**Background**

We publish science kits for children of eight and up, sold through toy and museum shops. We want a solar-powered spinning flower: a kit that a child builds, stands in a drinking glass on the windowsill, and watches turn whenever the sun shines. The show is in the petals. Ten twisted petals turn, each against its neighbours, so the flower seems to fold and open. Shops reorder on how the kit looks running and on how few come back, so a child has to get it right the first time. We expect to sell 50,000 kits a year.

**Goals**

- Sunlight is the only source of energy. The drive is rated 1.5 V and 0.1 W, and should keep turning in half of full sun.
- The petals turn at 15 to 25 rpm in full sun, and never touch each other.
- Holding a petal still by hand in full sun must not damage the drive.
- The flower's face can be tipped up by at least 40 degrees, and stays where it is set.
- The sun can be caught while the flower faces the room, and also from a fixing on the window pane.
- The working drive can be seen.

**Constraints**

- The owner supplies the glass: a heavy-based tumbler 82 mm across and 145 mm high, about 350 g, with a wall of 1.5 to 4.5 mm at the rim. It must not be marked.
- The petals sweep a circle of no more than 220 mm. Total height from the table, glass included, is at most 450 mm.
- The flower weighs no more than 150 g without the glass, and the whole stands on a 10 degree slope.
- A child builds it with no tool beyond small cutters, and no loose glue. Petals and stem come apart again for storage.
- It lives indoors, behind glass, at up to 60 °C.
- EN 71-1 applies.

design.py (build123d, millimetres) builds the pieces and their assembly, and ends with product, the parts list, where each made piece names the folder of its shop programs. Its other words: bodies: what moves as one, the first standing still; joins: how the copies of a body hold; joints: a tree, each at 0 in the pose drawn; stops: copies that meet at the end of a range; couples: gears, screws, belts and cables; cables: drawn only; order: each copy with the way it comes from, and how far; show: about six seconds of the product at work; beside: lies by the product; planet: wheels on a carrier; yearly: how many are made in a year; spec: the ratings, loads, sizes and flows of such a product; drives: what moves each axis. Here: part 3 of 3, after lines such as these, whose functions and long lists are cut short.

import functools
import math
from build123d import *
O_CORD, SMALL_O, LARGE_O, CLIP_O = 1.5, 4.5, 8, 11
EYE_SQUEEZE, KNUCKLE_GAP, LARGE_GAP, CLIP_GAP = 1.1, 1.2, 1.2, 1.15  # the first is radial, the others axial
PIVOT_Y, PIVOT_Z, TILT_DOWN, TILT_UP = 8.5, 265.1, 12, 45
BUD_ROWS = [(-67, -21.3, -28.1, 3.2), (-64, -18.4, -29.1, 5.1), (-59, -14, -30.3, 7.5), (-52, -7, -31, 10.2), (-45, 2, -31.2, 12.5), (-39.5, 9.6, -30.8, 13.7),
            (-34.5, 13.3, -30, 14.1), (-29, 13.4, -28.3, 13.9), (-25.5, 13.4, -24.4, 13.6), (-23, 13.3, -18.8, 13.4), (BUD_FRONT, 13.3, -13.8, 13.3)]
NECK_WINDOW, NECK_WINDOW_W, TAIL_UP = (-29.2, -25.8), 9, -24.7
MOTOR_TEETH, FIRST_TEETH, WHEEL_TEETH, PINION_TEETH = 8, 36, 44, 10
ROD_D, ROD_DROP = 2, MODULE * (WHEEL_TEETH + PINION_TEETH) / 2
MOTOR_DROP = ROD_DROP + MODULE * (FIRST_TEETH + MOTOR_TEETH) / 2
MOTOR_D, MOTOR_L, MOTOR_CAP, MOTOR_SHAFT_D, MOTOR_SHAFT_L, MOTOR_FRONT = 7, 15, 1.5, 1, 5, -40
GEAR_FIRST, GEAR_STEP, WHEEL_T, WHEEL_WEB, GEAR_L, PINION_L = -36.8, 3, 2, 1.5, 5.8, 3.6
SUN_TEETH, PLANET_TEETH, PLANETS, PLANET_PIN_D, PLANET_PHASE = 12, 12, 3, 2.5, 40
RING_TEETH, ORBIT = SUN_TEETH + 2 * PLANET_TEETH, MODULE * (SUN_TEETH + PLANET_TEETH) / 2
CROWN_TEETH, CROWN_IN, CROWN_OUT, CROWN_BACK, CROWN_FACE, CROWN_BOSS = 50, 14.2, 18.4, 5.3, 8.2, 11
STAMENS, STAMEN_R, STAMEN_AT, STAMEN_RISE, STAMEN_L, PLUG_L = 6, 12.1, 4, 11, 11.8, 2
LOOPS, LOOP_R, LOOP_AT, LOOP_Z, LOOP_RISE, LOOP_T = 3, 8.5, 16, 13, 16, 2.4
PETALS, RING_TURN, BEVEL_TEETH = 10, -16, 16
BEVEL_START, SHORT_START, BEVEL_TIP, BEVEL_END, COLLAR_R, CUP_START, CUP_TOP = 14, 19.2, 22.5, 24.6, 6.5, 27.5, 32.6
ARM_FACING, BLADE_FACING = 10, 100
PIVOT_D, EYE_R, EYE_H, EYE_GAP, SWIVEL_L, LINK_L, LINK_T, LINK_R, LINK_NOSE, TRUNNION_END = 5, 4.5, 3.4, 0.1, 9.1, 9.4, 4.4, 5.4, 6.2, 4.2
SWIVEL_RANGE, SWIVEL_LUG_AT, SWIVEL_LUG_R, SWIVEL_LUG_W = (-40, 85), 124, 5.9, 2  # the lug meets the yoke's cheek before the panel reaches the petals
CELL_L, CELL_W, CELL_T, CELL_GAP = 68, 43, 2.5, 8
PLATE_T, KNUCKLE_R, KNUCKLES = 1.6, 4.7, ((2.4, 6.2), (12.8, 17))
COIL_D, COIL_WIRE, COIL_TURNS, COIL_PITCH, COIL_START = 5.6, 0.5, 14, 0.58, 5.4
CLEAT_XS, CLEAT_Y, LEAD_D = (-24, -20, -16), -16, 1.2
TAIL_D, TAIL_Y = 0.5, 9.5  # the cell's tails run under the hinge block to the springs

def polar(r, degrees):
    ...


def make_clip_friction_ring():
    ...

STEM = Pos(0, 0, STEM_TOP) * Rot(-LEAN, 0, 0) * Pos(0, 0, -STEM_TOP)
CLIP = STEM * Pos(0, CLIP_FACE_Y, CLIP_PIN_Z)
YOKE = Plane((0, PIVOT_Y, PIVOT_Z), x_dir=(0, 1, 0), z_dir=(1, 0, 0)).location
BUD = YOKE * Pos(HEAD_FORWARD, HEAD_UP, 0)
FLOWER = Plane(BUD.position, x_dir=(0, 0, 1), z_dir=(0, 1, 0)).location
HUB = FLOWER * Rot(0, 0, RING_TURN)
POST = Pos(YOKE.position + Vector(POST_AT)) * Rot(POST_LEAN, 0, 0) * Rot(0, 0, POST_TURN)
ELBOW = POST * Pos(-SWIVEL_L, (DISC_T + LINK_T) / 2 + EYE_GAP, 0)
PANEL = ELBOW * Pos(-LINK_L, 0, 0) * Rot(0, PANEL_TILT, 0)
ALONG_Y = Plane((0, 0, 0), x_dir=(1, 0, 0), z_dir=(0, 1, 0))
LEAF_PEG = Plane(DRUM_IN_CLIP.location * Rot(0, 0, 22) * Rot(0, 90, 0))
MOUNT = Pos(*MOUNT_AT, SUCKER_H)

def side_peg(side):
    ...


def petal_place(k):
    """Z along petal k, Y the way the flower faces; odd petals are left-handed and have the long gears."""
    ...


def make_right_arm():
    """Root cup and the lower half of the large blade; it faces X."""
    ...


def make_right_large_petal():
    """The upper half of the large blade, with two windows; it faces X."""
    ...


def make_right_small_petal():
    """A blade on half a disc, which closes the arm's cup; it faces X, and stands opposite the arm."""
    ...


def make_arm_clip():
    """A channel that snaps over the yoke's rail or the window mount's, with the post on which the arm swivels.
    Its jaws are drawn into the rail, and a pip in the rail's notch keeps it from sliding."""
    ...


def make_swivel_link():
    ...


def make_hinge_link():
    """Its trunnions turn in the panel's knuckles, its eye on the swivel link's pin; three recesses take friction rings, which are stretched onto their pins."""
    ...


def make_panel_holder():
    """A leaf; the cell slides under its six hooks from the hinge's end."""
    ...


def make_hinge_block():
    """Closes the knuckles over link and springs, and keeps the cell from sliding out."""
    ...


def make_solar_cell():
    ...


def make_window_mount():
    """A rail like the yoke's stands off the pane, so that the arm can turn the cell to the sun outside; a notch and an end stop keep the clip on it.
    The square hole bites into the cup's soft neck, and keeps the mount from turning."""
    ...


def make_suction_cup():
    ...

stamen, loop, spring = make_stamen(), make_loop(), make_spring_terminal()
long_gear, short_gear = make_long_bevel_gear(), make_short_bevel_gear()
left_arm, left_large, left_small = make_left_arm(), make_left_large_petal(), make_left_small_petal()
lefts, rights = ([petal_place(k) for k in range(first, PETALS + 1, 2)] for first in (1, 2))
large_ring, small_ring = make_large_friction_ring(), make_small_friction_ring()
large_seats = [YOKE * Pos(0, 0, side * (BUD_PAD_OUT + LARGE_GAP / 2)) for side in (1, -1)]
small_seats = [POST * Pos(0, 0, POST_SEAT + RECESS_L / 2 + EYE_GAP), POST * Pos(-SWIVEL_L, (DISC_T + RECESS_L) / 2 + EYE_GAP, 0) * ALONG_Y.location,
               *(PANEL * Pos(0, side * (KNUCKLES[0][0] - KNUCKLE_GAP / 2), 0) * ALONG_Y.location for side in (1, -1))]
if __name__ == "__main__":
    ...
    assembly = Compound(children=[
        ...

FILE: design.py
        *[place * Rot(0, 0, 180 - ARM_FACING) * left_arm for place in lefts],  # Left arm
        *[place * Rot(0, 0, 180 - BLADE_FACING) * left_large for place in lefts],  # Left large petal
        *[place * Rot(0, 0, -ARM_FACING) * left_small for place in lefts],  # Left small petal
        *[place * Rot(0, 0, ARM_FACING) * short_gear for place in rights],  # Short bevel gear
        *[place * Rot(0, 0, ARM_FACING) * make_right_arm() for place in rights],  # Right arm
        *[place * Rot(0, 0, BLADE_FACING) * make_right_large_petal() for place in rights],  # Right large petal
        *[place * Rot(0, 0, ARM_FACING + 180) * make_right_small_petal() for place in rights],  # Right small petal
        POST * make_arm_clip(),  # Arm clip-1
        POST * make_swivel_link(),  # Swivel link-1
        ELBOW * Pos(-LINK_L, 0, 0) * ALONG_Y.location * make_hinge_link(),  # Hinge link-1
        PANEL * make_panel_holder(),  # Panel holder-1
        PANEL * make_hinge_block(),  # Hinge block-1
        PANEL * make_solar_cell(),  # Solar cell-1
        *[PANEL * Rot(0, 0, a) * Pos(0, COIL_START + COIL_WIRE / 2, 0) * ALONG_Y.location * spring for a in (0, 180)],  # Spring terminal
        *[place * large_ring for place in large_seats],  # Large friction ring
        CLIP * Pos(0, CLIP_GAP / 2, 0) * ALONG_Y.location * make_clip_friction_ring(),  # Clip friction ring-1
        *[place * small_ring for place in small_seats],  # Small friction ring
        MOUNT * make_window_mount(),  # Window mount-1
        MOUNT * make_suction_cup(),  # Suction cup-1
    ])


def spot(place, *point):
    return [round(v, 3) for v in (place * Pos(*point)).position]


def way(place, *direction):
    return [round(v, 5) for v in ((place * Pos(*direction)).position - place.position).normalized()]


def copies(name, count):
    return [f"{name}-{k}" for k in range(1, count + 1)]


def made(finish, *names, material="ABS", **words):
    return {name: {"folder": name.lower().replace(" ", "_"), "material": material, "finish": finish, **words} for name in names}


def hinge(name, on, place, axis=(0, 0, 1), moves=None, **words):
    return {"name": name, "type": "hinge", "on": on, "moves": moves or name, "at": spot(place, 0, 0, 0), "axis": way(place, *axis), **words}


def put(names, place, direction, travel, **words):
    return {"put": names if isinstance(names, list) else [names], "from": way(place, *direction), "travel": travel, **words}


def petal_copies(k):
    """Gear, arm, large and small petal of petal k."""
    gear, hand = ("Long", "Left") if k % 2 else ("Short", "Right")
    return [f"{name}-{(k + 1) // 2}" for name in (f"{gear} bevel gear", f"{hand} arm", f"{hand} large petal", f"{hand} small petal")]


def petal_steps(k):
    _, arm, large, small = petal_copies(k)
    x, y = polar(1, BLADE_FACING)
    return [{"put": [arm]}, put(large, petal_place(k), (-x if k % 2 else x, y, 0), 8), put(small, petal_place(k), OUT, 8)]


def lead(side, finish, loop, panel_way):
    """From the motor's cap through the bud's tail and the yoke's heel, in a hanging loop to the cleats and a spring."""
    back = MOTOR_FRONT - MOTOR_L - MOTOR_CAP
    inside = [["head", spot(BUD, x, y, side * z), way(BUD, *w)] for x, y, z, w in ((back, -MOTOR_DROP + 0.6, 1.8, (-1, 0, 0)), (BUD_ROWS[0][0] + 1.5, TAIL_UP, 0.65, (-1, 0, 0)))]
    heel = [["stem", spot(YOKE, x, y, side * 0.8), way(YOKE, *w)] for x, y, w in ((-23.6, -5.4, (0.1, -1, 0)), (-21.8, -11, (0, -1, 0)))]
    loop = [spot(Pos(YOKE.position), *point) for point in loop]
    hanging = [["stem", list(b), way(Pos(), *(Vector(c) - Vector(a)))] for a, b, c in zip([heel[-1][1], *loop], loop, [*loop[1:], spot(PANEL, *panel_way[0][0])])]
    return {"d": LEAD_D, "finish": finish, "through": inside + heel + hanging + [["panel", spot(PANEL, *p), way(PANEL, *w)] for p, w in panel_way]}


GREEN, ORANGE, CREAM, BLUE, NAVY = "#8cc63a plastic", "#ee7420 plastic", "#f7e2c0 plastic", "#2272c0 plastic", "#252c88 plastic"
OUT, BACK, UNDER = (0, 0, 1), (0, 0, -1), -PLATE_T - 1
ALL_PETALS = range(1, PETALS + 1)
MOTOR = "coreless DC motor 7 x 16.5, 1.5 V 0.1 W, 10000 rpm, with knurled shaft and plug-ended leads"
STAGE, CROWN_RATIO, SUN_RATIO = WHEEL_TEETH / PINION_TEETH, CROWN_TEETH / BEVEL_TEETH, 1 + RING_TEETH / SUN_TEETH
REDUCTION = FIRST_TEETH / MOTOR_TEETH * STAGE ** 3 * SUN_RATIO / CROWN_RATIO
MOTOR_RPM, MOTOR_RATED, MOTOR_STALL, EFFICIENCY = 10000, 0.00008, 0.00025, 0.5
LOW_ROD = FLOWER * Pos(-ROD_DROP, 0, GEAR_FIRST)

product = {
    "name": "Solar spinning flower kit",
    "yearly": 50000,
    "pieces": {
        **made(GREEN, "Stem segment", "Stem foot", "Vase clip", "Wide vase clip", "Pivot pin", "Centre cap", "Loop", "Panel holder"),
        **made(GREEN, "Hub", material="polycarbonate (PC)"),  # its pegs take a child's grip on the petals
        **made(GREEN, "Planet", material="acetal (POM)"),
        **made(GREEN, "Stem holder", flexible=True),  # a spring clip with walls of 1.6 and 1
        **made(ORANGE, "Stem connector", "Large leaf", "Small leaf", "Inner ring", "Long bevel gear", "Short bevel gear", "Hinge link"),
        **made(ORANGE, "Arm clip", flexible=True),  # a spring clip with walls of 1.3
        **made(CREAM, "Right yoke", "Left yoke", "Dish", "Outer ring", "Stamen", "Swivel link", "Hinge block", "Window mount"),
        **made(NAVY, "Right arm", "Left arm"),
        **made(BLUE, "Right large petal", "Left large petal", "Right small petal", "Left small petal"),
        **made("clear orange plastic", "Right bud", "Left bud"),
        **made("#c8b828 plastic", "Motor pinion", material="acetal (POM)"),
        **made("white plastic", "First gear", "Output gear", "Sun gear", material="acetal (POM)"),
        **made("#4cb528 plastic", "Middle gear", material="acetal (POM)"),
        **made("nickel", "Output rod", "Plain rod", material="cold-heading steel C10C"),
        **made("nickel", "Spring terminal", material="phosphor bronze"),
        **made("white foam", "Foam pad", material="foam"),
        "Motor can": {"bought": MOTOR, "finish": "nickel", "material": "steel", "grams": 2.6},
        "Motor cap": {"bought": MOTOR, "finish": "#2f8a52 plastic", "material": "PA6", "grams": 0.1},
        "Motor shaft": {"bought": MOTOR, "finish": "steel", "material": "steel", "grams": 0.1},
        "Solar cell": {"bought": "solar cell 68 x 43, 1.5 V 200 mA, with tinned tails", "finish": "#1d2428 plastic", "material": "epoxy laminate", "grams": 11},
        "Suction cup": {"bought": "suction cup 30 mm with mushroom head", "finish": "clear", "material": "TPE", "grams": 1.5},
        "Large friction ring": {"bought": f"ORING {LARGE_O}x{O_CORD}", "finish": "white rubber"},
        "Clip friction ring": {"bought": f"ORING {CLIP_O}x{O_CORD}", "finish": "white rubber"},
        "Small friction ring": {"bought": f"ORING {SMALL_O}x{O_CORD}", "finish": "white rubber"},
        "Glass": {"bought": "heavy-base tumbler 82 x 145", "finish": "clear", "material": "glass", "grams": 350},  # the stand; the owner supplies it
    },
    "bodies": {
        "vase": ["Glass-1", "Vase clip-1", "Small leaf-1", "Foam pad-1", "Clip friction ring-1"],
        "stem": ["Stem holder-1", *copies("Stem segment", 3), *copies("Stem connector", 3), "Stem foot-1", "Large leaf-1", "Right yoke-1", "Left yoke-1", "Arm clip-1", *copies("Large friction ring", 2), "Small friction ring-1"],
        "head": ["Right bud-1", "Left bud-1", *copies("Pivot pin", 2), "Motor can-1", "Motor cap-1", "Plain rod-1", "Dish-1", "Hub-1", "Inner ring-1"],
        "rotor": ["Motor shaft-1", "Motor pinion-1"],
        "gear 1": ["First gear-1"],
        "gear 2": ["Middle gear-1"],
        "gear 3": ["Middle gear-2"],
        "sun": ["Output rod-1", "Output gear-1", "Sun gear-1"],
        "outer ring": ["Outer ring-1", "Centre cap-1", *copies("Stamen", STAMENS), *copies("Loop", LOOPS)],
        **{f"planet {k}": [f"Planet-{k}"] for k in range(1, PLANETS + 1)},
        **{f"petal {k}": petal_copies(k) for k in ALL_PETALS},
        "swivel link": ["Swivel link-1", "Small friction ring-2"],
        "hinge link": ["Hinge link-1", *copies("Small friction ring", 4)[2:]],
        "panel": ["Panel holder-1", "Hinge block-1", "Solar cell-1", *copies("Spring terminal", 2)],
    },
    "joins": [
        ["Foam pad-1", "Vase clip-1", "glue"], ["Foam pad-2", "Wide vase clip-1", "glue"],  # stickers with their own adhesive
        ["Vase clip-1", "Glass-1", "clamp"],  # the outer jaw presses through its foam pad
        ["Stem holder-1", "Stem segment-2", "snap"],
        ["Small leaf-1", "Vase clip-1", "press"], ["Large leaf-1", "Stem segment-1", "press"], ["Centre cap-1", "Outer ring-1", "press"],  # locking tapers
        *([f"Stem connector-{k}", length, "snap"] for k in (1, 2, 3) for length in (f"Stem segment-{k}", f"Stem segment-{k + 1}" if k < 3 else "Stem foot-1")),
        ["Right yoke-1", "Stem segment-1", "snap"], ["Left yoke-1", "Stem segment-1", "snap"],
        ["Left yoke-1", "Right yoke-1", "press"],  # the dowels only locate; the stem's socket and the pivot pins keep the halves together
        ["Arm clip-1", "Left yoke-1", "snap"], ["Left bud-1", "Right bud-1", "snap"],
        ["Pivot pin-1", "Right bud-1", "snap"], ["Pivot pin-2", "Left bud-1", "snap"],  # bayonets that click into a seat
        ["Motor pinion-1", "Motor shaft-1", "press"], ["Output gear-1", "Output rod-1", "press"],  # both on knurls, pressed at the factory
        ["Dish-1", "Left bud-1", "press"], ["Hub-1", "Left bud-1", "press"],  # light fits: the flat takes the torque, and the latch keeps them on
        ["Hub-1", "Right bud-1", "snap"], ["Inner ring-1", "Hub-1", "snap"],
        # These catches leave their pieces free to turn
        ["Outer ring-1", "Inner ring-1", "snap"], ["Swivel link-1", "Arm clip-1", "snap"], ["Hinge link-1", "Swivel link-1", "snap"], *([petal_copies(k)[0], "Hub-1", "snap"] for k in ALL_PETALS),
        *([name, "Outer ring-1", "snap"] for name in (*copies("Stamen", STAMENS), *copies("Loop", LOOPS))),
        *([petal_copies(k)[other], petal_copies(k)[1], "snap"] for k in ALL_PETALS for other in (0, 2, 3)),
        ["Hinge block-1", "Panel holder-1", "snap"], ["Suction cup-1", "Window mount-1", "snap"],
    ],
    "joints": [
        hinge("stem clip", "vase", CLIP, (0, 1, 0), "stem", range=[-15, 15], holds_by=["Clip friction ring-1", "Stem holder-1"]),
        hinge("head tilt", "stem", YOKE, moves="head", range=[-TILT_DOWN, TILT_UP], holds_by=["Large friction ring-1", "Right bud-1"]),
        *(hinge(f"petal {k}", "head", petal_place(k) * Pos(0, 0, SHORT_START)) for k in ALL_PETALS),
        hinge("outer ring", "head", FLOWER * Pos(0, 0, CROWN_FACE)),
        *(hinge(f"planet {k + 1}", "outer ring", HUB * Rot(0, 0, PLANET_PHASE + 360 / PLANETS * k) * Pos(ORBIT, 0, 2)) for k in range(PLANETS)),
        hinge("sun", "head", FLOWER),
        hinge("gear 3", "head", LOW_ROD * Pos(0, 0, 2 * GEAR_STEP)),
        hinge("gear 2", "head", FLOWER * Pos(0, 0, GEAR_FIRST + GEAR_STEP)),
        hinge("gear 1", "head", LOW_ROD),
        hinge("rotor", "head", FLOWER * Pos(-MOTOR_DROP, 0, MOTOR_FRONT)),
        hinge("panel swivel", "stem", POST, moves="swivel link", range=list(SWIVEL_RANGE), holds_by=["Small friction ring-1", "Swivel link-1"]),
        hinge("panel elbow", "swivel link", ELBOW, (0, 1, 0), "hinge link", range=[-75, 128], holds_by=["Small friction ring-2", "Hinge link-1"]),
        hinge("panel hinge", "hinge link", PANEL, (0, 1, 0), "panel", range=[-104, 130], holds_by=["Small friction ring-3", "Hinge block-1"]),
    ],
    "stops": [
        *({"joint": "head tilt", "at": angle, "between": ["Right bud-1", "Right yoke-1"]} for angle in (-TILT_DOWN, TILT_UP)),  # the left halves meet likewise
        {"joint": "panel swivel", "at": SWIVEL_RANGE[0], "between": ["Swivel link-1", "Left yoke-1"]},
    ],
    "couples": [
        {"follows": "outer ring", "drive": "petal 1", "ratio": -1 / CROWN_RATIO, "between": ["Outer ring-1", petal_copies(1)[0]]},
        *({"follows": f"petal {k}", "drive": "outer ring", "ratio": -CROWN_RATIO, "between": [petal_copies(k)[0], "Outer ring-1"]} for k in ALL_PETALS[2::2]),
        *({"follows": f"petal {k}", "drive": f"petal {k - 1}", "ratio": -1, "between": [petal_copies(k)[0], petal_copies(k - 1)[0]]} for k in ALL_PETALS[1::2]),
        *({"follows": f"planet {k}", "drive": "outer ring", "ratio": -RING_TEETH / PLANET_TEETH, "between": [f"Planet-{k}", "Inner ring-1"], "planet": True} for k in range(1, PLANETS + 1)),
        {"follows": "sun", "drive": "outer ring", "ratio": SUN_RATIO, "between": ["Sun gear-1", "Planet-1"], "planet": True},
        {"follows": "gear 3", "drive": "sun", "ratio": -STAGE, "between": ["Middle gear-2", "Output gear-1"]},
        {"follows": "gear 2", "drive": "gear 3", "ratio": -STAGE, "between": ["Middle gear-1", "Middle gear-2"]},
        {"follows": "gear 1", "drive": "gear 2", "ratio": -STAGE, "between": ["First gear-1", "Middle gear-1"]},
        {"follows": "rotor", "drive": "gear 1", "ratio": -FIRST_TEETH / MOTOR_TEETH, "between": ["Motor pinion-1", "First gear-1"]},
    ],
    # The motor turns the rotor, and through the train all ten petals, which share the torque given here for one; the speed is that without load
    "drives": [{"joint": "petal 1", "by": ["Motor can-1", "Motor shaft-1"], "rated": MOTOR_RATED * REDUCTION * EFFICIENCY, "peak": MOTOR_STALL * REDUCTION * EFFICIENCY, "speed": 6 * MOTOR_RPM / REDUCTION}],
    # One rail: the cell, 1.5 V and 200 mA in full sun. It feeds the motor alone (60 mA running, 180 mA stalled), with no driver, switch, brake or sensor; shade stops it.
    # Plus: cell, tail, Spring terminal-1, green lead, motor. Minus: motor, black lead, Spring terminal-2, tail, cell.
    # Each lead ends in a pin that is pinched between two turns of its spring, and each tail is soldered to its spring; pins and solder are left out
    "cables": [
        lead(-1, "#1a8f38 plastic", [(-0.8, -28, -19.6), (-3, -33.2, -31.1), (-13, -42.2, -25.1), (-24.5, -46.4, -17)],
             [((CLEAT_XS[1], -24, -5), (0, 1, 0.4)), ((CLEAT_XS[1], CLEAT_Y, UNDER), (0, 1, 0)), ((-17, -4, -5.5), (0.5, 1, -0.1)), ((-7, TAIL_Y, -7), (1, 0.1, 0)), ((0, TAIL_Y, -COIL_D / 2), (0.2, 0, 1))]),
        lead(1, "black plastic", [(0.8, -27.5, -20.6), (-0.8, -33.5, -33.6), (-7, -45, -30.6), (-17, -51.9, -24.6), (-27, -54.1, -16)],
             [((CLEAT_XS[0], -24, -5), (0, 1, 0.4)), ((CLEAT_XS[0], CLEAT_Y, UNDER), (0, 1, 0)), ((CLEAT_XS[1], -10.5, -5.4), (1, 0, 0)), ((CLEAT_XS[2], CLEAT_Y, UNDER), (0, -1, 0)), ((-11, -27, -6), (1, -0.5, -0.2)),
              ((-1, -23, -7), (0.4, 1, 0)), ((0, -15, -7), (0, 1, 0)), ((0, -TAIL_Y, -COIL_D / 2), (0, 0.3, 1))]),
        *({"d": TAIL_D, "finish": "nickel", "through": [["panel", spot(PANEL, x, y, TAIL_D / 2 + 0.1), way(PANEL, 1, 0, 0)] for x in (-CELL_GAP, -COIL_D / 2)]} for y in (TAIL_Y, -TAIL_Y)),
    ],
    "order": [
        {"group": "train", "steps": [
            {"put": ["Output rod-1"]}, put("Output gear-1", FLOWER, BACK, 20), put("Middle gear-2", FLOWER, BACK, 20), put("Middle gear-1", FLOWER, BACK, 15), put("First gear-1", FLOWER, BACK, 12),
            put("Plain rod-1", FLOWER, BACK, 22), {"group": "motor", "steps": [{"put": ["Motor can-1", "Motor cap-1", "Motor shaft-1"]}, put("Motor pinion-1", FLOWER, OUT, 6)]}, put("@motor", FLOWER, BACK, 10)]},
        *({"group": f"blade {k}", "steps": petal_steps(k)} for k in ALL_PETALS),
        # The planetary stage is built in the open, on the outer ring lying face down; the bevel gears go on with their keyways facing each other in pairs
        {"group": "wheel", "steps": [
            {"put": ["Outer ring-1"]}, *(put(name, FLOWER, BACK, 14) for name in (*copies("Planet", PLANETS), "Sun gear-1", "Inner ring-1", "Hub-1")),
            *(put(petal_copies(k)[0], petal_place(k), OUT, 12) for k in ALL_PETALS), put("Centre cap-1", FLOWER, OUT, 6)]},
        {"group": "head", "steps": [
            {"put": ["Left bud-1"]}, put("@train", BUD, OUT, 20), put("Right bud-1", BUD, OUT, 20),
            put("Large friction ring-1", YOKE, OUT, 4), put("Large friction ring-2", YOKE, BACK, 4), put("Right yoke-1", YOKE, OUT, 20), put("Left yoke-1", YOKE, BACK, 20),
            *(put(f"Pivot pin-{k}", YOKE, side, 14, turn={"at": spot(YOKE, 0, 0, 0), "axis": way(YOKE, *OUT), "angle": 90}) for k, side in ((1, OUT), (2, BACK))),
            put("Dish-1", FLOWER, OUT, 26), put("@wheel", FLOWER, OUT, 22), put(copies("Stamen", STAMENS), FLOWER, OUT, 8), put(copies("Loop", LOOPS), FLOWER, OUT, 16),
            *(put(f"@blade {k}", petal_place(k), OUT, 6) for k in ALL_PETALS)]},
        {"group": "link", "steps": [{"put": ["Hinge link-1"]}, *(put(f"Small friction ring-{k}", PANEL, (0, side, 0), 5) for k, side in ((3, 1), (4, -1)))]},
        {"group": "swivel", "steps": [{"put": ["Swivel link-1"]}, put("Small friction ring-2", POST, (0, 1, 0), 8)]},
        {"group": "post", "steps": [{"put": ["Arm clip-1"]}, put("Small friction ring-1", POST, OUT, 8)]},
        {"group": "panel", "steps": [
            {"put": ["Panel holder-1"]}, put("Solar cell-1", PANEL, (1, 0, 0), 82), put(copies("Spring terminal", 2), PANEL, OUT, 8), put("@link", PANEL, OUT, 10),
            put("Hinge block-1", PANEL, OUT, 10), put("@swivel", POST, (0, -1, 0), 9), put("@post", POST, BACK, 9)]},
        {"group": "clip", "steps": [
            {"put": ["Vase clip-1"]}, put("Foam pad-1", Pos(), (1, 0, 0), 16), put("Clip friction ring-1", STEM, (0, -1, 0), 3),
            put("Stem holder-1", STEM, (0, -1, 0), 7, turn={"at": spot(CLIP, 0, 0, 0), "axis": way(CLIP, 0, 1, 0), "angle": 90}), put("Small leaf-1", CLIP * LEAF_PEG.location, OUT, 5)]},
        {"group": "spare clip", "steps": [{"put": ["Wide vase clip-1"]}, put("Foam pad-2", Pos(), OUT, 16)]},
        {"group": "mount", "steps": [{"put": ["Suction cup-1"]}, put("Window mount-1", Pos(), OUT, 6)]},
        {"group": "stem", "steps": [
            {"put": ["Stem foot-1"]}, *(put(f"{name}-{k}", STEM, OUT, 11) for k in (3, 2, 1) for name in ("Stem connector", "Stem segment")),
            put("Large leaf-1", STEM * side_peg(-1).location, OUT, 5), put("@clip", STEM, (0, 1, 0), 14)]},
        {"put": ["Glass-1"]}, put("@stem", Pos(), OUT, 135), put("@head", STEM, OUT, 10), put("@panel", POST, OUT, 6), put("@spare clip", Pos(), OUT, 20), put("@mount", Pos(), OUT, 20),
    ],
    "show": [
        {"move": {"panel hinge": 20, "panel elbow": 15, "panel swivel": 15, "stem clip": 3}, "seconds": 1},
        {"move": {"head tilt": 25, "petal 1": 120}, "seconds": 1, "steady": True},
        {"move": {"petal 1": 480}, "seconds": 3, "steady": True},
        {"move": {"petal 1": 720, "head tilt": 0, "panel hinge": 0, "panel elbow": 0, "panel swivel": 0, "stem clip": 0}, "seconds": 2, "steady": True},
    ],
    "beside": ["Wide vase clip-1", "Foam pad-2", "Window mount-1", "Suction cup-1"],
    "spec": {"grams": 470, "volts": 1.5, "watts": 0.1},
}
